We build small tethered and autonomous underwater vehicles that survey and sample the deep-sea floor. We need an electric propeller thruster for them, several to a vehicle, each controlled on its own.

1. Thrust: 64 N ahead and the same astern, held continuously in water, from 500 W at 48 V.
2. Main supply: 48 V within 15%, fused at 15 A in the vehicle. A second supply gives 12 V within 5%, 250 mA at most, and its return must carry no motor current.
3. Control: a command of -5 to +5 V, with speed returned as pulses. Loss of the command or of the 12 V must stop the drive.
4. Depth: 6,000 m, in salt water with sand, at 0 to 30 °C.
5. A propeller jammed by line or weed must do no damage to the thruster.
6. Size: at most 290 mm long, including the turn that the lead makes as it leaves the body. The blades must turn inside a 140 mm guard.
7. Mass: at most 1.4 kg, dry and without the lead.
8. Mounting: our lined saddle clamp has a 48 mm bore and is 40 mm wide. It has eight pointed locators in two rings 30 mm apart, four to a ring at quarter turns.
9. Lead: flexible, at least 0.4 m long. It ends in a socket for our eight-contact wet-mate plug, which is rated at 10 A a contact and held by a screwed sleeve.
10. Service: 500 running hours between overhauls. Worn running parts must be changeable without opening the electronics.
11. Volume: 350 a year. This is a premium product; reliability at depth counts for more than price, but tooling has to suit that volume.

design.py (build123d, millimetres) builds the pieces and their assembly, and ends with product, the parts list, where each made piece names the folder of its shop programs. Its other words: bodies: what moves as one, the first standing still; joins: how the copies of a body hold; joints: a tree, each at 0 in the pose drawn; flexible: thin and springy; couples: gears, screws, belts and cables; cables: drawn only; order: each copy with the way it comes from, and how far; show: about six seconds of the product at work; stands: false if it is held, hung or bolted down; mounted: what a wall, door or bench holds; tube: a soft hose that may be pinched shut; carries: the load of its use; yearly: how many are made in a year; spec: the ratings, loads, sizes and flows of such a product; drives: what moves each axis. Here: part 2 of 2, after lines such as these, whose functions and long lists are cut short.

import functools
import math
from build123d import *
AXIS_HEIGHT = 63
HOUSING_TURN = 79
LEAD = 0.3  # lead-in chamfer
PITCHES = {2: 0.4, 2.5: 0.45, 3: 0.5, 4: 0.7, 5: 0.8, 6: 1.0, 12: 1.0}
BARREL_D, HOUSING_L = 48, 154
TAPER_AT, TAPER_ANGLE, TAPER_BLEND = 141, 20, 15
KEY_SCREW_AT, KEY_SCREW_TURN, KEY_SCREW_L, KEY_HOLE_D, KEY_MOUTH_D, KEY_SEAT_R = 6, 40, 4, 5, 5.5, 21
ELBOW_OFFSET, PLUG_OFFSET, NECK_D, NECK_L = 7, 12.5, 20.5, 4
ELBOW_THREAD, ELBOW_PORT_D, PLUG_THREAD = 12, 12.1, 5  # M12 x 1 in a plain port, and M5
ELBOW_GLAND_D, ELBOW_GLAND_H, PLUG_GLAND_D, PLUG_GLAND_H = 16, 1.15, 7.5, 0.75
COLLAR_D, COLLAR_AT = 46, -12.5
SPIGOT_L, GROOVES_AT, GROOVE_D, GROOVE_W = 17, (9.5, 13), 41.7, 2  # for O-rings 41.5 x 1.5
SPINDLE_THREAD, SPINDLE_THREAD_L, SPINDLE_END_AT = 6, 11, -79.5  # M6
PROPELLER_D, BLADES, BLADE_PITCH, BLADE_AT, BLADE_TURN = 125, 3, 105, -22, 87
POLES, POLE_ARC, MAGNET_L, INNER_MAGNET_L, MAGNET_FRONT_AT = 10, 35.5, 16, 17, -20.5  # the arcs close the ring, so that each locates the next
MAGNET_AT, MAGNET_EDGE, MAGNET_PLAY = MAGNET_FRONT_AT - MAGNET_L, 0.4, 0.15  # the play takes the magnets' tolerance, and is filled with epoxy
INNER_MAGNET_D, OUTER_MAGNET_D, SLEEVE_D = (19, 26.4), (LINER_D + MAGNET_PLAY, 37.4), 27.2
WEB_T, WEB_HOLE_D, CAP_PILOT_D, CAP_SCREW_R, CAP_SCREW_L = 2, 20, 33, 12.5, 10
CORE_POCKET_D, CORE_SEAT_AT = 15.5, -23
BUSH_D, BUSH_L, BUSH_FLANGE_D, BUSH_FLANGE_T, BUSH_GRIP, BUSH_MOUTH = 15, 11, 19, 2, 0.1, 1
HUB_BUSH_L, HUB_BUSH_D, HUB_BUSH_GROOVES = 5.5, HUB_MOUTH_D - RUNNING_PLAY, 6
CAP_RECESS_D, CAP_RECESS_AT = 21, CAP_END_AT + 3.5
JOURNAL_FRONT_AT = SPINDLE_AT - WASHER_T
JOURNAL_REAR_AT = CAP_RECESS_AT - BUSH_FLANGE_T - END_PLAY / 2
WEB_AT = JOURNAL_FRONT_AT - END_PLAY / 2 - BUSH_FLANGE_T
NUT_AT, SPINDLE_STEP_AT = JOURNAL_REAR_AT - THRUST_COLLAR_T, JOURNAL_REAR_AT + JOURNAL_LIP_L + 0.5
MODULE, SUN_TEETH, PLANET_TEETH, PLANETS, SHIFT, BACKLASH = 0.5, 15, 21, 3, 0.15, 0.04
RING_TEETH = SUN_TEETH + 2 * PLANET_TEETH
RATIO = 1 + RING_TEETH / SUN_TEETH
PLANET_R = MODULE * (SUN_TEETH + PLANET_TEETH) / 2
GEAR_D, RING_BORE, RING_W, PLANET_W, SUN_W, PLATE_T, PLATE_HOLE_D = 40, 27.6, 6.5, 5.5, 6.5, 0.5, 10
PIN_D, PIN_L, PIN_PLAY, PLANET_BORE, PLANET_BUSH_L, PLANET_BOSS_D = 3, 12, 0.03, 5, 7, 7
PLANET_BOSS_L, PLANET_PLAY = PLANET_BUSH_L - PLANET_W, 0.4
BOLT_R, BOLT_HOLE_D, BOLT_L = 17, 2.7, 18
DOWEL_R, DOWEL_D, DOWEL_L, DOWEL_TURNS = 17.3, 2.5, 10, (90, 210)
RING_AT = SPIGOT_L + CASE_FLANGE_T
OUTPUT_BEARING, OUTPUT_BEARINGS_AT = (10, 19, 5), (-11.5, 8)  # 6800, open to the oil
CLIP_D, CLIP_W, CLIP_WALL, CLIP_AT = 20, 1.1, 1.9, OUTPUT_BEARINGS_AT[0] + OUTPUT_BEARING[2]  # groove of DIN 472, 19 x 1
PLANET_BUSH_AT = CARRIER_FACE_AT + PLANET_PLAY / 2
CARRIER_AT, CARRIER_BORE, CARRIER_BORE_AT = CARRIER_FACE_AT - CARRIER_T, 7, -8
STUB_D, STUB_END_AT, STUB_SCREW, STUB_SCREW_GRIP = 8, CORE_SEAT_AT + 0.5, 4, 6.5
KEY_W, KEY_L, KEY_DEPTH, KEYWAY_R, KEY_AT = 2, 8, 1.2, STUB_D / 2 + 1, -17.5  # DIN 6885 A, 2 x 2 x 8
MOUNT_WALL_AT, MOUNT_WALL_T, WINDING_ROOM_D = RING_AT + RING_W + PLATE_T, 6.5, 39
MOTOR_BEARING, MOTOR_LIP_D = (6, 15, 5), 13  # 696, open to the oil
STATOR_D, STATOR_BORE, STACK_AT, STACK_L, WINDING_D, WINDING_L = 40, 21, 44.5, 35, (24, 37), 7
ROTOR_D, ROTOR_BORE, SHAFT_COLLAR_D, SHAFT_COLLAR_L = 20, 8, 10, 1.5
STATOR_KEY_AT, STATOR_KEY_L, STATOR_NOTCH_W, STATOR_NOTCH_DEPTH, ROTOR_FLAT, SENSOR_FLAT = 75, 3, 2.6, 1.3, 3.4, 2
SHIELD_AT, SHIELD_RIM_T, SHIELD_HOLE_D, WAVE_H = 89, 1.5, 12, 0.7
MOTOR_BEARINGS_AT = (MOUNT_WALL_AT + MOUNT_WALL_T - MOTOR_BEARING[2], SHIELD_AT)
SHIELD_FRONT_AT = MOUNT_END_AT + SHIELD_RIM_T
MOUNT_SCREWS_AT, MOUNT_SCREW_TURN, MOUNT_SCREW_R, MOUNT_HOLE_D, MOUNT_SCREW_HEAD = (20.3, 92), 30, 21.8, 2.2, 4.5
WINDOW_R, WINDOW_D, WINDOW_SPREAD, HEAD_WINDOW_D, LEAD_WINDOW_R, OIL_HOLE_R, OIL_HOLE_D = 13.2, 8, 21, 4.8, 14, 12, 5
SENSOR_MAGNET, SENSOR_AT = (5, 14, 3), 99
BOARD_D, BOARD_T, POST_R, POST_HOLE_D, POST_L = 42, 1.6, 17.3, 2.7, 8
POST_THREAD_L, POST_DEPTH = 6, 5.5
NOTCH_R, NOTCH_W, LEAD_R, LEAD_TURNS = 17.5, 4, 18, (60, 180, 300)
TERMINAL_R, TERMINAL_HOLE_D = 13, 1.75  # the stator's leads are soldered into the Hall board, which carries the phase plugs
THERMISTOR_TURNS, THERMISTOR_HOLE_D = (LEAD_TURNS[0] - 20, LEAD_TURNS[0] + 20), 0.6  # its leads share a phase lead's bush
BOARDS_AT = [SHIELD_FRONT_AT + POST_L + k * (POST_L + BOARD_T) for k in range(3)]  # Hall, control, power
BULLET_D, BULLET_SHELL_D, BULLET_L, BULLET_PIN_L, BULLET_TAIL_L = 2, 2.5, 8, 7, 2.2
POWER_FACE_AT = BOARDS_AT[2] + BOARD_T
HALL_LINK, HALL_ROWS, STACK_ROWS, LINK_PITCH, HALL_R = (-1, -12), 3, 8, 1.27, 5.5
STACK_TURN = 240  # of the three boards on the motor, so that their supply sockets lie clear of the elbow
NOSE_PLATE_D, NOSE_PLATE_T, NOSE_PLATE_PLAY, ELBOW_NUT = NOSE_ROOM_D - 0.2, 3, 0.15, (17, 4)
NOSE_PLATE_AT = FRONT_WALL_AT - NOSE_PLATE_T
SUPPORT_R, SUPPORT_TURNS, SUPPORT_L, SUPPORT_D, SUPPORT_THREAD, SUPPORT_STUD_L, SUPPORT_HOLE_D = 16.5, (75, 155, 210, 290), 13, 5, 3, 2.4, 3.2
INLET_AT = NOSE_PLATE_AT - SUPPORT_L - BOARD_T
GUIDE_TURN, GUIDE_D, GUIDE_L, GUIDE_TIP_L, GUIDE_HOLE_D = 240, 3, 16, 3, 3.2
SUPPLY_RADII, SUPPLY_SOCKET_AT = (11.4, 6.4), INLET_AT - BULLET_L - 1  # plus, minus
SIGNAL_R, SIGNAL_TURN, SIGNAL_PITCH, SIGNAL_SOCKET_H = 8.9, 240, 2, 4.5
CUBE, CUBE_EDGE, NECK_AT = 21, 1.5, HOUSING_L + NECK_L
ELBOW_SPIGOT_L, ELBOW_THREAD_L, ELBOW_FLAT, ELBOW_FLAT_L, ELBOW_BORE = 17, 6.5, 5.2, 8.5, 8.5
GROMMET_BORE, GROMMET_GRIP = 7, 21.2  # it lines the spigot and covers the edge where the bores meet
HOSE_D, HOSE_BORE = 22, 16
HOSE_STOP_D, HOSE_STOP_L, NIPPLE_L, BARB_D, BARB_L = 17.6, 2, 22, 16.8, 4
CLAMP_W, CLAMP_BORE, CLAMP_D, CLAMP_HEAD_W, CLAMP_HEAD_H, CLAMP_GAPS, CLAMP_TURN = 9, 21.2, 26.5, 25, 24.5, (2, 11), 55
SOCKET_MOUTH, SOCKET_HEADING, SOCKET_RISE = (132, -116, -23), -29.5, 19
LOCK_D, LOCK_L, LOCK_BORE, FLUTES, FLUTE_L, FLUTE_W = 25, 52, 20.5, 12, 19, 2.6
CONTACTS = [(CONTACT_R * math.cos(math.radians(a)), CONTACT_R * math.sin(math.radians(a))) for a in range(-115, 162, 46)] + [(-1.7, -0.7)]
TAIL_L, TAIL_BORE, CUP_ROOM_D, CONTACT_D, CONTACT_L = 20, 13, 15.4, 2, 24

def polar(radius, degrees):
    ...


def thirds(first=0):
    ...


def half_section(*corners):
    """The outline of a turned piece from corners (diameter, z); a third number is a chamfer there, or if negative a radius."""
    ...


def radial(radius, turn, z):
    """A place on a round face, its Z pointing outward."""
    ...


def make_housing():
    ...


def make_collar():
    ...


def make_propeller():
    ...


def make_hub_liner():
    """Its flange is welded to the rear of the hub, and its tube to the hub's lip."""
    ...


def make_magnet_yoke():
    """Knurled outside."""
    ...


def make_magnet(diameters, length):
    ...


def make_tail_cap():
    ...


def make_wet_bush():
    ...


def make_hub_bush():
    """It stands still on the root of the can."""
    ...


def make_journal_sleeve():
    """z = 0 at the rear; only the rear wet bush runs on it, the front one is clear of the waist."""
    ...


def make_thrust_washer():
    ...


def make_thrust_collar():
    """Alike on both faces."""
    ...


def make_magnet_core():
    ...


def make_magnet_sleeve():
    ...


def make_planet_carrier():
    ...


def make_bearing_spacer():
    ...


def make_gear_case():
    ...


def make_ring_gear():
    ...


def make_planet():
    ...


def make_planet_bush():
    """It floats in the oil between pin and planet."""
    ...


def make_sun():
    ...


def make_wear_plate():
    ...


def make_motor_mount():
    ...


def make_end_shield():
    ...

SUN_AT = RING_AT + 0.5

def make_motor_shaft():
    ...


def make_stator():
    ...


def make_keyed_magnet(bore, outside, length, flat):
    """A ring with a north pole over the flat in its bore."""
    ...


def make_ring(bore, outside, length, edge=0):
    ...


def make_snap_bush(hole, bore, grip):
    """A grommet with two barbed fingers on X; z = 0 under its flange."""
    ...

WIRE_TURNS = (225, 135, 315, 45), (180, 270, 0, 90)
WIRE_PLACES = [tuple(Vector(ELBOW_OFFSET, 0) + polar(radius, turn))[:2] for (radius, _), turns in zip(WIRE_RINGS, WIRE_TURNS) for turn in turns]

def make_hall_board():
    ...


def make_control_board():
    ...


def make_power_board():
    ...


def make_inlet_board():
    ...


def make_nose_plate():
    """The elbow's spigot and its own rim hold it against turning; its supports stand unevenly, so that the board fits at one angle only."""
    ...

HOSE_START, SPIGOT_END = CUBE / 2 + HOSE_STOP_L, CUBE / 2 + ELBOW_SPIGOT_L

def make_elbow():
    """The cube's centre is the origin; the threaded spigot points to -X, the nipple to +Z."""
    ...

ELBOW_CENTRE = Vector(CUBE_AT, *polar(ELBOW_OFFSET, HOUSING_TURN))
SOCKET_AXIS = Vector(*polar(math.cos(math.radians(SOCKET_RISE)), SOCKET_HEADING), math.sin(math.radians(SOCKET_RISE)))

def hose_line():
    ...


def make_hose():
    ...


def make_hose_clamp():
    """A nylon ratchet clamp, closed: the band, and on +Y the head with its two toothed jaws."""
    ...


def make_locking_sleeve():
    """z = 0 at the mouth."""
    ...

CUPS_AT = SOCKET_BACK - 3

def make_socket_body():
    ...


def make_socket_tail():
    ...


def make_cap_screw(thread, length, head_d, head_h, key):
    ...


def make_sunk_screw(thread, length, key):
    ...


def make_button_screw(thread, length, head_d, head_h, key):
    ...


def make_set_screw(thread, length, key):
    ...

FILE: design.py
def make_thin_nut(thread, flats, height):
    with BuildPart() as nut:
        with BuildSketch():
            RegularPolygon(flats / 2, 6, major_radius=False)
        extrude(amount=height)
        revolve(half_section((thread, 0), (flats, 0), (1.2 * flats, 1), (1.2 * flats, height - 1), (flats, height), (thread, height)), Axis.Z, mode=Mode.INTERSECT)
    return nut.part


def make_lock_nut():
    with BuildPart() as nut:
        with BuildSketch():
            RegularPolygon(5, 6, major_radius=False)
        extrude(amount=7)
        revolve(half_section((SPINDLE_THREAD, 0), (10, 0), (11.6, 0.6), (11.6, 4.6), (10, 5.2), (9.4, 5.2), (9.4, 7, -0.7), (SPINDLE_THREAD, 7)), Axis.Z, mode=Mode.INTERSECT)
    return nut.part


def make_post():
    """A hexagon spacer M2.5, male below and female above."""
    with BuildPart() as post:
        with BuildSketch():
            RegularPolygon(2, 6, major_radius=False)
        extrude(amount=POST_L)
        Cylinder(2.5 / 2, POST_THREAD_L, align=(Align.CENTER, Align.CENTER, Align.MAX))
        with Locations((0, 0, POST_L)):
            Hole(2.5 / 2, POST_DEPTH)
    return post.part


def make_header(rows):
    with BuildPart() as header:
        Box(3.4, rows * LINK_PITCH, POST_L - 4.4, align=(Align.CENTER, Align.CENTER, Align.MIN))
        with GridLocations(LINK_PITCH, LINK_PITCH, 2, rows):
            Box(0.4, 0.4, POST_L - 1.4, align=(Align.CENTER, Align.CENTER, Align.MIN))
    return header.part


def make_receptacle(rows):
    with BuildPart() as receptacle:
        Box(3.1, rows * LINK_PITCH + 0.4, 4.4, align=(Align.CENTER, Align.CENTER, Align.MIN))
        with Locations((0, 0, 4.4)), GridLocations(LINK_PITCH, LINK_PITCH, 2, rows):
            Box(0.45, 0.45, 3.4, align=(Align.CENTER, Align.CENTER, Align.MAX), mode=Mode.SUBTRACT)
    return receptacle.part


def make_signal_socket():
    with BuildPart() as socket:
        Box(2 * SIGNAL_PITCH, 2 * SIGNAL_PITCH + 0.4, SIGNAL_SOCKET_H, align=(Align.CENTER, Align.CENTER, Align.MIN))
        with Locations((0, 0, SIGNAL_SOCKET_H)), GridLocations(SIGNAL_PITCH, SIGNAL_PITCH, 2, 2):
            Box(0.55, 0.55, 4, align=(Align.CENTER, Align.CENTER, Align.MAX), mode=Mode.SUBTRACT)
    return socket.part


def make_signal_plug():
    with BuildPart() as plug:
        Box(2 * SIGNAL_PITCH, 2 * SIGNAL_PITCH, 1, align=(Align.CENTER, Align.CENTER, Align.MIN))
        with GridLocations(SIGNAL_PITCH, SIGNAL_PITCH, 2, 2):
            Box(0.5, 0.5, 5, align=(Align.CENTER, Align.CENTER, Align.MIN))
    return plug.part


def make_bullet_socket():
    """Its mouth is at z = 0."""
    with BuildPart() as socket:
        revolve(half_section((BULLET_D, 0, 0.15), (BULLET_SHELL_D, 0), (BULLET_SHELL_D, BULLET_L), (BULLET_D, BULLET_L)), Axis.Z)
    return socket.part


def make_bullet_plug(shank):
    """z = 0 on its board; the sprung pin follows the shank."""
    pin, tip = BULLET_D + 0.04, shank + BULLET_PIN_L
    with BuildPart() as plug:
        revolve(half_section((0, -BULLET_TAIL_L), (BULLET_SHELL_D, -BULLET_TAIL_L), (BULLET_SHELL_D, 0), (BULLET_SHELL_D + 0.7, 0), (BULLET_SHELL_D + 0.7, shank),
                             (pin, shank), (pin, tip, 0.7), (0, tip)), Axis.Z)
    return plug.part


def make_guide_pin():
    with BuildPart() as pin:
        with BuildSketch():
            RegularPolygon(2, 6, major_radius=False)
        extrude(amount=3)
        revolve(half_section((0, -POST_THREAD_L), (2.5, -POST_THREAD_L, 0.25), (2.5, 0), (GUIDE_D, 0), (GUIDE_D, GUIDE_L - GUIDE_TIP_L), (0.6, GUIDE_L), (0, GUIDE_L)), Axis.Z)
    return pin.part


def make_board_support():
    """A nylon hexagon with a threaded stud below z = 0, and above a split arrow head on a thin neck, about which the board floats."""
    neck, barb, stud = SUPPORT_HOLE_D - 0.8, SUPPORT_L + BOARD_T + 0.1, SUPPORT_STUD_L
    with BuildPart() as support:
        with BuildSketch():
            RegularPolygon(SUPPORT_D / 2, 6, major_radius=False)
        extrude(amount=SUPPORT_L)
        revolve(half_section((0, -stud), (SUPPORT_THREAD, -stud), (SUPPORT_THREAD, SUPPORT_L), (neck, SUPPORT_L), (neck, barb), (SUPPORT_HOLE_D + 0.7, barb),
                             (1.6, barb + 2.2), (0, barb + 2.2)), Axis.Z)
        with Locations((0, 0, SUPPORT_L - 4)):
            Box(1, 2 * SUPPORT_D, SUPPORT_L, align=(Align.CENTER, Align.CENTER, Align.MIN), mode=Mode.SUBTRACT)
    return support.part


def make_o_ring(bore, cord):
    with BuildPart() as ring:
        Torus((bore + cord) / 2, cord / 2)
    return ring.part


def make_circlip():
    """A coil of flat wire, with no lugs to meet the carrier; a notch at one end takes the screwdriver."""
    with BuildPart() as clip:
        with BuildSketch():
            Circle(CLIP_D / 2)
            Circle(CLIP_D / 2 - CLIP_WALL, mode=Mode.SUBTRACT)
            with Locations((CLIP_D / 2, 0)):
                Rectangle(3 * CLIP_WALL, 4, mode=Mode.SUBTRACT)
            with Locations(polar(CLIP_D / 2, 24)):
                Circle(1, mode=Mode.SUBTRACT)
        extrude(amount=1)
    return clip.part


def make_key():
    with BuildPart() as key:
        with BuildSketch():
            SlotOverall(KEY_L, KEY_W)
        extrude(amount=KEY_W)
    return key.part


def make_pin(diameter, length):
    with BuildPart() as pin:
        revolve(half_section((0, 0), (diameter, 0, 0.1 * diameter), (diameter, length, 0.1 * diameter), (0, length)), Axis.Z)
    return pin.part


LIFT = Pos(0, 0, AXIS_HEIGHT)
ALONG = LIFT * Location(Plane.YZ)
FRAME = ALONG * Rot(0, 0, HOUSING_TURN)
STACK = FRAME * Rot(0, 0, STACK_TURN)
SPINNER = ALONG * Rot(0, 0, BLADE_TURN)
ELBOW = LIFT * Location(Plane(ELBOW_CENTRE, x_dir=(1, 0, 0), z_dir=(0, 1, 0)))
SOCKET = LIFT * Location(Plane(SOCKET_MOUTH, x_dir=(*polar(1, SOCKET_HEADING + 90), 0), z_dir=SOCKET_AXIS))
OVER = Rot(180, 0, 0)


def at(z, radius=0, turn=0, base=FRAME):
    return base * Rot(0, 0, turn) * Pos(radius, 0, z)


SCREW_TURNS = [turn for turn in thirds() if turn != GUIDE_TURN]

if __name__ == "__main__":
    outer_magnet, inner_magnet, bush, planet = make_magnet(OUTER_MAGNET_D, MAGNET_L), make_magnet(INNER_MAGNET_D, INNER_MAGNET_L), make_wet_bush(), make_planet()
    output_inner, output_outer = make_ring(OUTPUT_BEARING[0], 12.9, 5), make_ring(12.96, OUTPUT_BEARING[1], 5, LEAD)
    motor_inner, motor_outer = make_ring(MOTOR_BEARING[0], 8.9, 5), make_ring(8.96, MOTOR_BEARING[1], 5, LEAD)
    key_screw, gear_bolt, board_screw = (make_cap_screw(2.5, length, 4.5, 2.5, 2) for length in (KEY_SCREW_L, BOLT_L, POST_THREAD_L))
    cap_screw, mount_screw, clamp = make_button_screw(2.5, CAP_SCREW_L, 4.7, 1.4, 1.5), make_sunk_screw(2, 5, 1.3), make_hose_clamp()
    post, contact, lead_bush = make_post(), make_pin(CONTACT_D, CONTACT_L), make_snap_bush(WINDOW_D, 6, SHIELD_FRONT_AT - SHIELD_AT)
    planet_bush, bullet_socket, support = make_planet_bush(), make_bullet_socket(), make_board_support()
    phase_plug, supply_plug = make_bullet_plug(POWER_FACE_AT - BULLET_L - BOARDS_AT[0] - BOARD_T - 0.6), make_bullet_plug(0.4)
    planet_pin, dowel, collar_seal = make_pin(PIN_D, PIN_L), make_pin(DOWEL_D, DOWEL_L), make_o_ring(41.5, 1.5)
    pole_turns = [360 / POLES * k for k in range(POLES)]
    assembly = Compound(children=[
        FRAME * make_housing(),  # Housing-1
        FRAME * make_collar(),  # Collar-1
        *[at(z + GROOVE_W / 2) * collar_seal for z in GROOVES_AT],  # Collar seal
        *[FRAME * radial(KEY_SEAT_R, turn, KEY_SCREW_AT) * key_screw for turn in thirds(KEY_SCREW_TURN)],  # Collar screw
        SPINNER * make_propeller(),  # Propeller-1
        SPINNER * make_hub_liner(),  # Hub liner-1
        at(MAGNET_AT, base=SPINNER) * make_magnet_yoke(),  # Magnet yoke-1
        *[at(MAGNET_AT, 0, turn) * outer_magnet for turn in pole_turns],  # Outer magnet
        SPINNER * make_tail_cap(),  # Tail cap-1
        *[at(WEB_AT + WEB_T, CAP_SCREW_R, turn, SPINNER) * cap_screw for turn in thirds()],  # Cap screw
        at(WEB_AT + BUSH_FLANGE_T - BUSH_L, base=SPINNER) * bush,  # Wet bush-1
        at(CAP_RECESS_AT - BUSH_FLANGE_T + BUSH_L, base=SPINNER) * OVER * bush,  # Wet bush-2
        at(COLLAR_AT - HUB_BUSH_L) * make_hub_bush(),  # Hub bush-1
        at(JOURNAL_REAR_AT) * make_journal_sleeve(),  # Journal sleeve-1
        at(JOURNAL_FRONT_AT) * make_thrust_washer(),  # Thrust washer-1
        at(NUT_AT) * make_thrust_collar(),  # Thrust collar-1
        at(NUT_AT) * OVER * make_lock_nut(),  # Spindle nut-1
        FRAME * make_magnet_core(),  # Magnet core-1
        *[at(MAGNET_AT, 0, turn) * inner_magnet for turn in pole_turns],  # Inner magnet
        at(MAGNET_AT) * make_magnet_sleeve(),  # Magnet sleeve-1
        FRAME * radial(STUB_D / 2 - KEY_DEPTH, 0, KEY_AT) * make_key(),  # Key-1
        at(CORE_SEAT_AT - 1) * make_ring(4.3, 12, 1),  # Core washer-1
        at(CORE_SEAT_AT - 1) * OVER * make_cap_screw(STUB_SCREW, 8, 7, 4, 3),  # Core screw-1
        FRAME * make_planet_carrier(),  # Planet carrier-1
        at(OUTPUT_BEARINGS_AT[0] + OUTPUT_BEARING[2]) * make_bearing_spacer(),  # Bearing spacer-1
        *[at(z) * output_inner for z in OUTPUT_BEARINGS_AT],  # Output bearing inner
        *[at(z) * output_outer for z in OUTPUT_BEARINGS_AT],  # Output bearing outer
        at(CLIP_AT) * make_circlip(),  # Circlip-1
        FRAME * make_gear_case(),  # Gear case-1
        *[at(CARRIER_AT, PLANET_R, turn) * planet_pin for turn in thirds()],  # Planet pin
        *[at(PLANET_BUSH_AT + PLANET_BOSS_L, PLANET_R, turn) * planet for turn in thirds()],  # Planet
        *[at(PLANET_BUSH_AT, PLANET_R, turn) * planet_bush for turn in thirds()],  # Planet bush
        at(RING_AT) * make_ring_gear(),  # Ring gear-1
        *[at(SPIGOT_L + 1, DOWEL_R, turn) * dowel for turn in DOWEL_TURNS],  # Dowel
        at(RING_AT + RING_W) * make_wear_plate(),  # Wear plate-1
        *[at(MOUNT_WALL_AT, BOLT_R, turn) * gear_bolt for turn in thirds()],  # Gear bolt
        at(SUN_AT) * make_sun(),  # Sun-1
        FRAME * make_motor_shaft(),  # Motor shaft-1
        at(STACK_AT) * make_keyed_magnet(ROTOR_BORE, ROTOR_D, STACK_L, ROTOR_FLAT),  # Rotor-1
        at(STACK_AT) * make_stator(),  # Stator-1
        FRAME * make_motor_mount(),  # Motor mount-1
        FRAME * radial(MOUNT_SCREW_R, 0, STATOR_KEY_AT) * make_set_screw(2.5, STATOR_KEY_L, 1.3),  # Stator key-1
        FRAME * make_end_shield(),  # End shield-1
        *[at(SHIELD_FRONT_AT, LEAD_WINDOW_R, turn) * lead_bush for turn in LEAD_TURNS],  # Lead bush
        *[at(z) * motor_inner for z in MOTOR_BEARINGS_AT],  # Motor bearing inner
        *[at(z) * motor_outer for z in MOTOR_BEARINGS_AT],  # Motor bearing outer
        at(SHIELD_AT + MOTOR_BEARING[2]) * make_ring(12.2, 14.8, WAVE_H),  # Wave washer-1
        *[FRAME * radial(MOUNT_SCREW_R, turn, z) * mount_screw for z in MOUNT_SCREWS_AT for turn in thirds(MOUNT_SCREW_TURN)],  # Mount screw
        at(SENSOR_AT) * make_keyed_magnet(*SENSOR_MAGNET, SENSOR_FLAT),  # Sensor magnet-1
        *[at(z - POST_L, POST_R, turn) * post for z in BOARDS_AT for turn in thirds()],  # Post
        at(BOARDS_AT[0], base=STACK) * make_hall_board(),  # Hall board-1
        at(BOARDS_AT[1], base=STACK) * make_control_board(),  # Control board-1
        at(BOARDS_AT[2], base=STACK) * make_power_board(),  # Power board-1
        at(BOARDS_AT[0] + BOARD_T, base=STACK) * Pos(*HALL_LINK) * make_header(HALL_ROWS),  # Hall header-1
        at(BOARDS_AT[1], base=STACK) * Pos(*HALL_LINK) * OVER * make_receptacle(HALL_ROWS),  # Hall receptacle-1
        at(BOARDS_AT[1] + BOARD_T, base=STACK) * make_header(STACK_ROWS),  # Stack header-1
        at(BOARDS_AT[2], base=STACK) * OVER * make_receptacle(STACK_ROWS),  # Stack receptacle-1
        at(POWER_FACE_AT, SIGNAL_R, SIGNAL_TURN, STACK) * make_signal_socket(),  # Signal socket-1
        at(INLET_AT, SIGNAL_R, SIGNAL_TURN, STACK) * OVER * make_signal_plug(),  # Signal plug-1
        *[at(SUPPLY_SOCKET_AT + BULLET_L, radius, 0, STACK) * OVER * bullet_socket for radius in SUPPLY_RADII],  # Supply socket
        *[at(INLET_AT, radius, 0, STACK) * OVER * supply_plug for radius in SUPPLY_RADII],  # Supply plug
        *[at(POWER_FACE_AT - BULLET_L, LEAD_R, turn) * bullet_socket for turn in LEAD_TURNS],  # Phase socket
        *[at(BOARDS_AT[0] + BOARD_T, LEAD_R, turn) * phase_plug for turn in LEAD_TURNS],  # Phase plug
        *[at(POWER_FACE_AT, POST_R, turn, STACK) * board_screw for turn in SCREW_TURNS],  # Board screw
        at(POWER_FACE_AT, POST_R, GUIDE_TURN, STACK) * make_guide_pin(),  # Guide pin-1
        at(INLET_AT) * make_inlet_board(),  # Inlet board-1
        *[at(NOSE_PLATE_AT, SUPPORT_R, turn) * OVER * support for turn in SUPPORT_TURNS],  # Board support
        at(NOSE_PLATE_AT) * make_nose_plate(),  # Nose plate-1
        at(NOSE_PLATE_AT, ELBOW_OFFSET) * OVER * make_thin_nut(ELBOW_THREAD, *ELBOW_NUT),  # Elbow nut-1
        ELBOW * make_elbow(),  # Elbow-1
        ELBOW * Pos(-SPIGOT_END, 0, 0) * Rot(0, -90, 0) * make_snap_bush(ELBOW_BORE, GROMMET_BORE, GROMMET_GRIP),  # Elbow bush-1
        at(NECK_AT - ELBOW_GLAND_H / 2, ELBOW_OFFSET) * make_o_ring(12.5, 1.5),  # Elbow seal-1
        at(HOUSING_L, -PLUG_OFFSET) * make_cap_screw(PLUG_THREAD, 6, 8.5, 3.5, 3),  # Fill plug-1
        at(HOUSING_L - PLUG_GLAND_H / 2, -PLUG_OFFSET) * make_o_ring(5, 1),  # Plug seal-1
        LIFT * make_hose(),  # Hose-1
        ELBOW * Pos(0, 0, HOSE_START + CLAMP_GAPS[0] + CLAMP_W) * OVER * clamp,  # Hose clamp-1
        SOCKET * Pos(0, 0, -LOCK_L - CLAMP_GAPS[1] - CLAMP_W) * Rot(0, 0, CLAMP_TURN) * clamp,  # Hose clamp-2
        SOCKET * make_socket_body(),  # Socket body-1
        SOCKET * make_socket_tail(),  # Socket tail-1
        *[SOCKET * Pos(x, y, CUPS_AT) * contact for x, y in CONTACTS],  # Socket contact
        SOCKET * make_locking_sleeve(),  # Locking sleeve-1
    ])


def made(name, material, finish, **words):
    return {name: {"folder": name.lower().replace(" ", "_"), "material": material, "finish": finish, **words}}


def copies(name, count=1, first=1):
    return [f"{name}-{k}" for k in range(first, first + count)]


def thread(male, size, start, end):
    return {"male": male, "d": size, "pitch": PITCHES[size], "from": start, "to": end}


def hinge(name, on, radius=0, turn=0, z=0):
    return {"name": name, "type": "hinge", "on": on, "moves": name, "at": list(at(z, radius, turn).position), "axis": [1, 0, 0]}


TITANIUM = "titanium grade 2"
STAINLESS, ALUMINIUM = "stainless steel 316", "aluminium 6061-T6"
BEARING_PLASTIC = "phenolic laminate"
MOTOR = "frameless brushless motor 40 x 35 with winding thermistor, 4 poles, 48 V 500 W, 0.43 N m at 11000 rpm"
CONNECTOR = "wet-mate socket for oil-filled hose, 8 contacts of 10 A, with locking sleeve"
REAR, FRONT = [-1, 0, 0], [1, 0, 0]


def put(names, way, travel):
    return {"put": [names] if isinstance(names, str) else names, "from": list(way), "travel": travel}


def outward(turn):
    return [0, *polar(1, HOUSING_TURN + turn)]


def lead(diameter, colour, points):
    ways = [(points[min(k + 1, len(points) - 1)] - points[max(k - 1, 0)]).normalized() for k in range(len(points))]
    return {"d": diameter, "finish": f"{colour} plastic", "through": [["frame", list(p), list(way)] for p, way in zip(points, ways)]}


BUNDLE = [polar(radius, turn) for radius, turns in zip((1.4, 2.3), WIRE_TURNS) for turn in turns]
ELBOW_BEND = 7.5


@functools.cache
def inside_line():
    """Places along the bundle from the spigot's mouth to the nipple, their Z along it; in the spigot it twists from the board's angle to the elbow's."""
    corner = ELBOW_CENTRE + (0, 0, AXIS_HEIGHT)
    mouth, bend, nipple = corner - (SPIGOT_END + 1, 0, 0), corner - (ELBOW_BEND, 0, 0), corner + (0, ELBOW_BEND, 0)
    with BuildLine() as line:
        Line(mouth, bend)
        TangentArc(bend, nipple, tangent=FRONT)
    path = Wire(line.edges())
    return [Location(Plane(path @ t, x_dir=Vector(0, 0, 1).cross(path % t), z_dir=path % t)) * Rot(0, 0, HOUSING_TURN * max(1 - t / 0.6, 0))
            for t in (k / 14 for k in range(15))]


def hose_wire(number, diameter, colour, contact):
    """From its hole in the inlet board into the bundle, round the corner of the elbow and along the hose, twisted with its twin, to a contact."""
    pair, twin = divmod(number, 2)
    bundled = [(place * Pos(*BUNDLE[number])).position for place in inside_line()]
    fan = Edge.make_spline([(at(INLET_AT + BOARD_T) * Pos(*WIRE_PLACES[number])).position, bundled[0]], [Vector(FRONT), Vector(FRONT)])
    points = [fan @ (k / 4) for k in range(4)] + bundled
    cup, length = (SOCKET * Pos(*CONTACTS[contact], CUPS_AT)).position, hose_line().length
    ease = lambda t: 0 if t < 0 else 1 if t > 1 else t * t * (3 - 2 * t)
    for t in (k / 70 for k in range(71)):
        s, centre, way = length * t, hose_line() @ t + (0, 0, AXIS_HEIGHT), hose_line() % t
        side = Vector(0, 0, 1).cross(way).normalized()
        lay = Vector(polar(4.6, 90 * pair + 1.5 * s)) + Vector(polar(0.55 * diameter + 0.4, 180 * twin + (6 + pair / 2) * s))
        spot = Vector(BUNDLE[number]) + (lay - BUNDLE[number]) * ease((s - NIPPLE_L) / 35)
        spot += (Vector(CONTACTS[contact]) * 0.7 - spot) * ease((s - length + TAIL_L + 35) / 35)
        points.append(centre + side * spot.X + way.cross(side) * spot.Y)
    return lead(diameter, colour, points + [cup - SOCKET_AXIS, cup])


WINDING_END_AT = STACK_AT + STACK_L + WINDING_L - 0.5
PHASE_WAY = [(LEAD_WINDOW_R, WINDING_END_AT), (LEAD_WINDOW_R, SHIELD_AT + 2), (LEAD_WINDOW_R, SHIELD_FRONT_AT), (TERMINAL_R, BOARDS_AT[0] - 1), (TERMINAL_R, BOARDS_AT[0])]
THERMISTOR_SPREAD = (0.4, 0.4, 0.4, 1, 1)  # beside the phase lead, then apart

product = {
    "name": "Deep-sea thruster, 48 V, magnetically coupled",
    "yearly": 350,
    "pieces": {
        **made("Housing", TITANIUM, "stainless steel"),
        **made("Collar", TITANIUM, "stainless steel"),
        **made("Elbow", TITANIUM, "stainless steel", threads=[thread(True, ELBOW_THREAD, [ELBOW_THREAD_L - SPIGOT_END, 0, 0], [-SPIGOT_END, 0, 0])]),
        **made("Nose plate", ALUMINIUM, "aluminium"),
        **made("Propeller", STAINLESS, "stainless steel"),
        **made("Hub liner", STAINLESS, "stainless steel"),
        **made("Magnet yoke", "mild steel S235", "nickel"),
        **made("Tail cap", "acetal (POM)", "black plastic"),
        **made("Wet bush", BEARING_PLASTIC, "dark grey plastic"),
        **made("Hub bush", BEARING_PLASTIC, "dark grey plastic"),
        **made("Journal sleeve", STAINLESS, "stainless steel"),
        **made("Thrust washer", STAINLESS, "stainless steel"),
        **made("Thrust collar", STAINLESS, "stainless steel"),
        **made("Magnet core", "steel C45", "steel"),
        **made("Magnet sleeve", STAINLESS, "stainless steel"),
        **made("Planet carrier", "alloy steel 42CrMo4", "steel"),
        **made("Bearing spacer", "aluminium 7075-T6", "aluminium"),
        **made("Gear case", ALUMINIUM, "aluminium"),
        **made("Ring gear", "alloy steel 42CrMo4", "steel"),
        **made("Planet", "case-hardening steel 16MnCr5", "steel"),
        **made("Planet bush", "phosphor bronze", "bronze"),
        **made("Sun", "case-hardening steel 16MnCr5", "steel"),
        **made("Wear plate", "spring steel", "steel"),
        **made("Motor shaft", "alloy steel 42CrMo4", "steel"),
        **made("Motor mount", ALUMINIUM, "aluminium"),
        **made("End shield", ALUMINIUM, "aluminium"),
        **made("Hall board", "FR4", "green plastic"),
        **made("Control board", "FR4", "green plastic"),
        **made("Power board", "FR4", "green plastic"),
        **made("Inlet board", "FR4", "green plastic"),
        "Stator": {"bought": MOTOR, "material": "steel", "finish": "copper", "grams": 210},
        "Rotor": {"bought": MOTOR, "material": "steel", "finish": "blackened steel", "grams": 68},
        "Outer magnet": {"bought": "arc magnet NdFeB N52M 37.4 x 31.75 x 16, 35.5 degrees", "material": "steel", "finish": "nickel", "grams": 3.63},
        "Inner magnet": {"bought": "arc magnet NdFeB N52M 26.4 x 19 x 17, 35.5 degrees", "material": "steel", "finish": "nickel", "grams": 3.32},
        "Sensor magnet": {"bought": "ring magnet, bonded NdFeB, 14 x 5 x 3 with D bore, 4 poles on its marked face", "material": "steel", "finish": "blackened steel", "grams": 2.4},
        "Output bearing inner": {"bought": "BEARING 6800", "grams": 1.8},
        "Output bearing outer": {"bought": "BEARING 6800", "grams": 3.2},
        "Motor bearing inner": {"bought": "BEARING 696", "grams": 1.3},
        "Motor bearing outer": {"bought": "BEARING 696", "grams": 2.6},
        "Wave washer": {"bought": "wave spring washer 14.8 x 12.2, free height 1.3, 15 N", "material": "spring steel", "finish": "steel", "flexible": True, "grams": 0.1},
        "Circlip": {"bought": "spiral retaining ring for a 19 bore, 1 thick", "material": "spring steel", "finish": "blackened steel", "flexible": True},
        "Key": {"bought": "parallel key DIN 6885 A 2 x 2 x 8", "material": "steel C45", "finish": "steel"},
        "Planet pin": {"bought": "hardened dowel pin ISO 8734 3 x 12", "material": "bearing steel 100Cr6", "finish": "steel"},
        "Lead bush": {"bought": "snap bush (grommet) 8 x 6, nylon", "material": "PA6", "finish": "white plastic"},
        "Elbow bush": {"bought": "snap bush (grommet) 8.5 x 7, nylon", "material": "PA6", "finish": "white plastic"},
        "Dowel": {"bought": "ISO2338 2.5x10"},
        "Core washer": {"bought": "large washer ISO 7093 M4", "material": "steel", "finish": "steel"},
        "Core screw": {"bought": "ISO4762 M4x8"},
        "Gear bolt": {"bought": "ISO4762 M2.5x18"},
        "Board screw": {"bought": "ISO4762 M2.5x6"},
        "Mount screw": {"bought": "ISO10642 M2x5"},
        "Stator key": {"bought": "ISO4026 M2.5x3"},
        "Collar screw": {"bought": "ISO4762 M2.5x4", "material": TITANIUM, "finish": "dark grey steel"},
        "Cap screw": {"bought": "ISO7380 M2.5x10", "material": STAINLESS, "finish": "stainless steel"},
        "Spindle nut": {"bought": "ISO7040 M6", "material": STAINLESS, "finish": "stainless steel"},

        "Fill plug": {"bought": "low head screw DIN 7984 M5 x 6, titanium", "material": TITANIUM, "finish": "stainless steel", "threads": [thread(True, PLUG_THREAD, [0, 0, 0], [0, 0, -6])]},
        "Elbow nut": {"bought": "thin lock nut M12 x 1, 17 across, 4 thick", "material": "stainless steel 304", "finish": "stainless steel",
                      "threads": [thread(False, ELBOW_THREAD, [0, 0, 0], [0, 0, ELBOW_NUT[1]])]},
        "Guide pin": {"bought": "board guide pin 3 x 16 with M2.5 stud", "material": "stainless steel 303", "finish": "stainless steel",
                      "threads": [thread(True, 2.5, [0, 0, 0], [0, 0, -POST_THREAD_L])]},
        "Board support": {"bought": "snap-lock board support 13 high with M3 stud, nylon", "material": "PA6", "finish": "white plastic",
                          "threads": [thread(True, SUPPORT_THREAD, [0, 0, 0], [0, 0, -SUPPORT_STUD_L])]},
        "Post": {"bought": "hexagon spacer M2.5 x 8, male-female", "material": ALUMINIUM, "finish": "aluminium",
                 "threads": [thread(True, 2.5, [0, 0, 0], [0, 0, -POST_THREAD_L]), thread(False, 2.5, [0, 0, POST_L], [0, 0, POST_L - POST_DEPTH])]},
        "Hall header": {"bought": "pin header 2 x 3, 1.27 pitch", "material": "PA6", "finish": "black plastic"},
        "Hall receptacle": {"bought": "receptacle 2 x 3, 1.27 pitch", "material": "PA6", "finish": "black plastic"},
        "Stack header": {"bought": "pin header 2 x 8, 1.27 pitch", "material": "PA6", "finish": "black plastic"},
        "Stack receptacle": {"bought": "receptacle 2 x 8, 1.27 pitch", "material": "PA6", "finish": "black plastic"},
        "Signal socket": {"bought": "receptacle 2 x 2, 2.0 pitch", "material": "PA6", "finish": "black plastic"},
        "Signal plug": {"bought": "pin header 2 x 2, 2.0 pitch", "material": "PA6", "finish": "black plastic"},
        "Supply socket": {"bought": "bullet socket 2 mm for boards, 15 A, 30 A peak", "material": "brass", "finish": "gold"},
        "Supply plug": {"bought": "short bullet plug 2 mm for boards, 15 A, 30 A peak", "material": "brass", "finish": "gold"},
        "Phase socket": {"bought": "bullet socket 2 mm for boards, 15 A, 30 A peak", "material": "brass", "finish": "gold"},
        "Phase plug": {"bought": "long bullet plug 2 mm for boards, 15 A, 30 A peak", "material": "brass", "finish": "gold"},
        "Collar seal": {"bought": "ORING 41.5x1.5", "material": "rubber NBR"},
        "Elbow seal": {"bought": "ORING 12.5x1.5", "material": "rubber NBR"},
        "Plug seal": {"bought": "ORING 5x1", "material": "rubber NBR"},
        "Hose": {"bought": "polyurethane hose 22 x 16, clear amber", "material": "TPU", "finish": "clear #d0a000", "tube": HOSE_D},
        "Hose clamp": {"bought": "ratchet hose clip, nylon, 20 to 23", "material": "PA6", "finish": "black plastic"},
        "Socket body": {"bought": CONNECTOR, "material": "rubber CR", "finish": "black rubber"},
        "Socket tail": {"bought": CONNECTOR, "material": TITANIUM, "finish": "stainless steel"},
        "Socket contact": {"bought": CONNECTOR, "material": "brass", "finish": "gold"},
        "Locking sleeve": {"bought": CONNECTOR, "material": "acetal (POM)", "finish": "black plastic"},
    },
    "bodies": {
        "frame": ["Housing-1"],
        "propeller": ["Propeller-1", "Hub liner-1", "Magnet yoke-1", "Tail cap-1", *copies("Outer magnet", POLES), *copies("Cap screw", 3), *copies("Wet bush", 2)],
        "carrier": ["Planet carrier-1", "Magnet core-1", "Magnet sleeve-1", "Key-1", "Core washer-1", "Core screw-1", "Bearing spacer-1",
                    *copies("Inner magnet", POLES), *copies("Planet pin", PLANETS), *copies("Output bearing inner", 2)],
        **{f"planet {k}": [f"Planet-{k}", f"Planet bush-{k}"] for k in (1, 2, 3)},  # a floating bush finds its own speed
        "rotor": ["Motor shaft-1", "Rotor-1", "Sun-1", "Sensor magnet-1", *copies("Motor bearing inner", 2)],
    },
    "joins": [
        ["Magnet yoke-1", "Propeller-1", "press"],
        ["Hub liner-1", "Propeller-1", "weld"],  # laser pulses of 4 J, 0.4 deep, all round both seams; a copper chill keeps the magnets under 70 C; leak-tested
        *[["Hub liner-1", magnet, "glue"] for magnet in copies("Outer magnet", POLES)],  # the liner goes into wet epoxy, under vacuum, and presses the rest out at the lip
        *[[magnet, "Magnet yoke-1", "glue"] for magnet in copies("Outer magnet", POLES)],
        *[[bush, "Tail cap-1", "press"] for bush in copies("Wet bush", 2)],
        ["Hub bush-1", "Collar-1", "glue"],
        ["Journal sleeve-1", "Collar-1", "glue"],  # the compound also keeps the sea out of the crevice
        *[[magnet, "Magnet core-1", "glue"] for magnet in copies("Inner magnet", POLES)],
        *[["Magnet sleeve-1", magnet, "glue"] for magnet in copies("Inner magnet", POLES)],  # epoxy; flush with their ends
        *[[pin, "Planet carrier-1", "press"] for pin in copies("Planet pin", PLANETS)],
        *[[ring, "Planet carrier-1", "press"] for ring in copies("Output bearing inner", 2)],
        *[[dowel, "Gear case-1", "press"] for dowel in copies("Dowel", 2)],
        *[[bush, "End shield-1", "snap"] for bush in copies("Lead bush", 3)],
        ["Elbow bush-1", "Elbow-1", "snap"],
        ["Sun-1", "Motor shaft-1", "press"],
        *[[ring, "Motor shaft-1", "press"] for ring in copies("Motor bearing inner", 2)],
        ["Rotor-1", "Motor shaft-1", "glue"],
        ["Sensor magnet-1", "Motor shaft-1", "glue"],
        ["Stator-1", "Motor mount-1", "glue"],
        ["Motor bearing outer-2", "End shield-1", "glue"],  # retaining compound, which cures under the wave washer's preload
        ["Hall header-1", "Hall board-1", "solder"],
        ["Hall receptacle-1", "Control board-1", "solder"],
        ["Stack header-1", "Control board-1", "solder"],
        ["Stack receptacle-1", "Power board-1", "solder"],
        ["Signal socket-1", "Power board-1", "solder"],
        *[[socket, "Power board-1", "solder"] for socket in [*copies("Supply socket", 2), *copies("Phase socket", 3)]],
        *[[plug, "Hall board-1", "solder"] for plug in copies("Phase plug", 3)],
        *[[plug, "Inlet board-1", "solder"] for plug in ["Signal plug-1", *copies("Supply plug", 2)]],
        *[["Inlet board-1", support, "snap"] for support in copies("Board support", len(SUPPORT_TURNS))],
        # the hose is stretched over the barbs
        ["Hose-1", "Elbow-1", "press"],
        ["Hose-1", "Socket tail-1", "press"],
        *[[clamp, "Hose-1", "clamp"] for clamp in copies("Hose clamp", 2)],
        # Elbow nut, posts and screws go into metal with medium thread-locking compound, which also seals the wet threads; the cap screws have a nylon patch.
        # The elbow nut is tightened to 8 N m, the spindle nut to 2.
    ],
    "joints": [
        hinge("propeller", "frame", z=BLADE_AT),
        hinge("carrier", "frame"),
        *[hinge(f"planet {k}", "carrier", PLANET_R, turn, RING_AT + RING_W / 2) for k, turn in enumerate(thirds(), 1)],
        hinge("rotor", "frame", z=STACK_AT),
    ],
    # Torque runs from rotor to planets, carrier and propeller; the couples are counted back from the driven axis
    "couples": [
        # no teeth: the magnets pull pole to pole through the can, and slip if the propeller jams
        {"follows": "carrier", "drive": "propeller", "ratio": 1, "between": ["Inner magnet-1", "Outer magnet-1"]},
        *[{"follows": f"planet {k}", "drive": "carrier", "ratio": -RING_TEETH / PLANET_TEETH, "between": [f"Planet-{k}", "Ring gear-1"]} for k in (1, 2, 3)],
        {"follows": "rotor", "drive": "carrier", "ratio": RATIO, "between": ["Sun-1", "Planet-1"]},
    ],
    # 0.43 N m at the motor is 2.06 after the gear, of which teeth, oil, can and wet bearings may take a fifth. At full speed the propeller asks 1.5 N m.
    # At the current limit the gear gives 3.7 N m, so a jammed propeller slips at 3, and the peak is the coupling's.
    "drives": [{"joint": "propeller", "by": ["Stator-1", "Rotor-1"], "rated": 1.6, "peak": 3, "speed": 2300 * 6, "brake": False}],
    # Rails and leads
    # 48 V, 10.4 A (15 A at most), fused and switched in the vehicle: contacts 2 and 8 (red), 1 and 7 (black) to the inlet board, whose soft start
    #   charges the link in 7 ms; by the supply plugs to the power board. The link keeps 100 uF at 48 V: it ripples by 1.6 V at most,
    #   rings with the leads at 9 kHz, well under the switching, and is clamped below the 100 V that everything on it stands.
    # 12 V, 250 mA from the vehicle: contacts 3 (yellow) and 4 (black), by the signal plug and the stack header to the control board.
    #   No motor current can take its return: the supply crosses by an isolating converter, the speed by an optocoupler, the command by 100 kOhm to a difference amplifier.
    # 12 V, 16 mA for the gate drivers, stepped down from the 48 V on the power board; 3.3 V, 80 mA for processor, amplifiers and Hall latches, made on the control board
    # Motor: three half bridges of 100 V transistors at 40 kHz on the power board, by the phase plugs and the Hall board to the stator's three leads
    # Current: a shunt in the bridges' return sees the phase current either way; at 25 A two comparators cut each pulse by the timer's break input
    # Cut-off: 0.2 s at the limit with no Hall edge (a stall), 120 C in the winding or 100 C on the power board stop the motor until the command is zero
    # Hall latches and winding thermistor: by the Hall header to the processor; link voltage and board thermistor by the stack header
    # Command, -5 to +5 V: contact 5 (green), followed on a ramp; an open wire reads as stop. Speed pulses: contact 6 (yellow)
    # Stop: the vehicle cuts the 48 V; without the 12 V the gate drivers' inputs fall low and all transistors are off.
    #   There is no brake: the blades stop the rotor, and above 58 V on the link the bridges are off.
    "cables": [
        *[hose_wire(k, 1.9, ("red", "black")[k % 2], contact) for k, contact in enumerate((1, 0, 7, 6))],
        *[hose_wire(4 + k, 1.25, colour, 2 + k) for k, colour in enumerate(("yellow", "black", "green", "yellow"))],
        *[lead(2, colour, [at(z, radius, turn).position for radius, z in PHASE_WAY]) for turn, colour in zip(LEAD_TURNS, ("yellow", "green", "blue"))],
        *[lead(0.8, "white", [at(z, radius, LEAD_TURNS[0] + share * (turn - LEAD_TURNS[0]), STACK).position for (radius, z), share in zip(PHASE_WAY, THERMISTOR_SPREAD)])
          for turn in THERMISTOR_TURNS],
    ],
    "order": [
        {"put": ["Collar-1"]},
        put("Hub bush-1", REAR, 70),
        put("Collar seal-1", FRONT, 12),
        put("Collar seal-2", FRONT, 8),
        {"group": "carrier", "steps": [
            {"put": ["Planet carrier-1"]},
            put(copies("Planet pin", PLANETS), FRONT, 8),
            put(["Output bearing inner-2", "Output bearing outer-2"], REAR, 38)]},
        {"group": "magnet rotor", "steps": [{"put": ["Magnet core-1"]}, *[put(magnet, REAR, 20) for magnet in copies("Inner magnet", POLES)], put("Magnet sleeve-1", REAR, 20)]},
        {"group": "output", "steps": [
            {"put": ["Gear case-1"]},
            put(copies("Dowel", 2), FRONT, 8),
            put(["Output bearing inner-1", "Output bearing outer-1"], FRONT, 42),
            put("Circlip-1", FRONT, 36),
            put("Bearing spacer-1", FRONT, 36),
            put("@carrier", FRONT, 55),  # a tube through the case's lip backs the rear bearing's inner ring
            put("Key-1", outward(0), 5),
            put("@magnet rotor", REAR, 16),
            put("Core washer-1", REAR, 16),
            put("Core screw-1", REAR, 24)]},
        put("@output", FRONT, 55),
        put("Ring gear-1", FRONT, 10),
        *[step for k in (1, 2, 3) for step in (
            {"group": f"planet {k}", "steps": [{"put": [f"Planet-{k}"]}, put(f"Planet bush-{k}", FRONT, 8)]},
            put(f"@planet {k}", FRONT, 10))],
        put("Wear plate-1", FRONT, 5),
        put(copies("Gear bolt", 3), FRONT, 20),
        {"group": "motor rotor", "steps": [
            {"put": ["Motor shaft-1"]},
            put("Rotor-1", FRONT, 60),
            put(["Motor bearing inner-1", "Motor bearing outer-1"], REAR, 16),
            put(["Motor bearing inner-2", "Motor bearing outer-2"], FRONT, 16),
            put("Sun-1", REAR, 9)]},
        {"group": "motor", "steps": [
            {"put": ["Motor mount-1"]},
            put("Stator key-1", outward(0), 6),
            put("Stator-1", FRONT, 60),
            put("@motor rotor", FRONT, 75),
            put("Wave washer-1", FRONT, 12),
            put("End shield-1", FRONT, 16),
            *[put(f"Mount screw-{k}", outward(turn), 8) for k, turn in enumerate(thirds(MOUNT_SCREW_TURN), 4)],
            put(copies("Lead bush", 3), FRONT, 10),
            put("Sensor magnet-1", FRONT, 6)]},
        put("@motor", FRONT, 18),
        *[put(f"Mount screw-{k}", outward(turn), 8) for k, turn in enumerate(thirds(MOUNT_SCREW_TURN), 1)],
        {"group": "hall", "steps": [{"put": ["Hall board-1"]}, put(["Hall header-1", *copies("Phase plug", 3)], FRONT, 5)]},
        {"group": "control", "steps": [{"put": ["Control board-1"]}, put("Hall receptacle-1", REAR, 5), put("Stack header-1", FRONT, 5)]},
        {"group": "power", "steps": [{"put": ["Power board-1"]}, put(["Stack receptacle-1", *copies("Phase socket", 3)], REAR, 5),
                                     put(["Signal socket-1", *copies("Supply socket", 2)], FRONT, 5)]},
        put(copies("Post", 3), FRONT, 8),
        put("@hall", FRONT, 8),  # the stator's leads come up through it, and are soldered from above
        put(copies("Post", 3, 4), FRONT, 8),
        put("@control", FRONT, 12),
        put(copies("Post", 3, 7), FRONT, 8),
        put("@power", FRONT, 10),
        put([*copies("Board screw", 2), "Guide pin-1"], FRONT, 8),
        {"group": "elbow", "steps": [{"put": ["Elbow-1"]}, put("Elbow bush-1", REAR, 25)]},
        {"group": "nose", "steps": [{"put": ["Nose plate-1"]}, put(copies("Board support", len(SUPPORT_TURNS)), REAR, 5)]},
        {"group": "inlet", "steps": [{"put": ["Inlet board-1"]}, put(["Signal plug-1", *copies("Supply plug", 2)], REAR, 5)]},
        {"group": "housing", "steps": [
            {"put": ["Housing-1"]},
            put("Elbow seal-1", FRONT, 5),
            put("@elbow", FRONT, 20),
            put("@nose", REAR, 152),
            put("Elbow nut-1", REAR, 150),
            put("@inlet", REAR, 138)]},  # its wires are drawn out through the elbow as it goes in
        put("@housing", FRONT, 145),
        *[put(f"Collar screw-{k}", outward(turn), 10) for k, turn in enumerate(thirds(KEY_SCREW_TURN), 1)],
        {"group": "hose", "steps": [{"put": ["Hose-1"]}, put("Hose clamp-1", (0, -1, 0), 12), put("Hose clamp-2", SOCKET_AXIS, 20)]},
        put("@hose", (0, 1, 0), 22),
        put(["Socket body-1", "Socket tail-1", "Locking sleeve-1", *copies("Socket contact", 8)], SOCKET_AXIS, 24),
        put("Plug seal-1", FRONT, 8),  # after the oil has been filled in under vacuum
        put("Fill plug-1", FRONT, 10),
        {"group": "cap", "steps": [{"put": ["Tail cap-1"]}, put("Wet bush-1", FRONT, 15), put("Wet bush-2", REAR, 15)]},
        {"group": "propeller", "steps": [
            {"put": ["Propeller-1"]},
            put("Magnet yoke-1", REAR, 20),
            *[put(magnet, REAR, 20) for magnet in copies("Outer magnet", POLES)],
            put("Hub liner-1", REAR, 22),
            put("@cap", REAR, 6),
            put(copies("Cap screw", 3), FRONT, 38)]},
        put("Thrust washer-1", REAR, 46),
        put("Journal sleeve-1", REAR, 44),
        put("@propeller", REAR, 72),
        put("Thrust collar-1", REAR, 14),
        put("Spindle nut-1", REAR, 10),
    ],
    "show": [{"move": {"propeller": 1080}, "seconds": 3, "steady": True}, {"move": {"propeller": 0}, "seconds": 3, "steady": True}],
    # the rated thrust is 64 N each way; 110 N is the most that the blades can give in clean, still water
    "carries": [{"on": ["Propeller-1"], "newtons": 110, "way": way} for way in (FRONT, REAR)],
    "stands": False,
    "mounted": ["Housing-1"],
    "spec": {"grams": 1200, "volts": 48, "watts": 500, "ip": 68, "loads": [{"joint": "propeller", "newton_metres": 1.6}],
             "flows": [{"of": "oil", "bar": 1, "in": list(hose_line() @ 0.5 + (0, 0, AXIS_HEIGHT)), "out": list(at(TAPER_AT, -PLUG_OFFSET).position), "bore": 4}]},
}
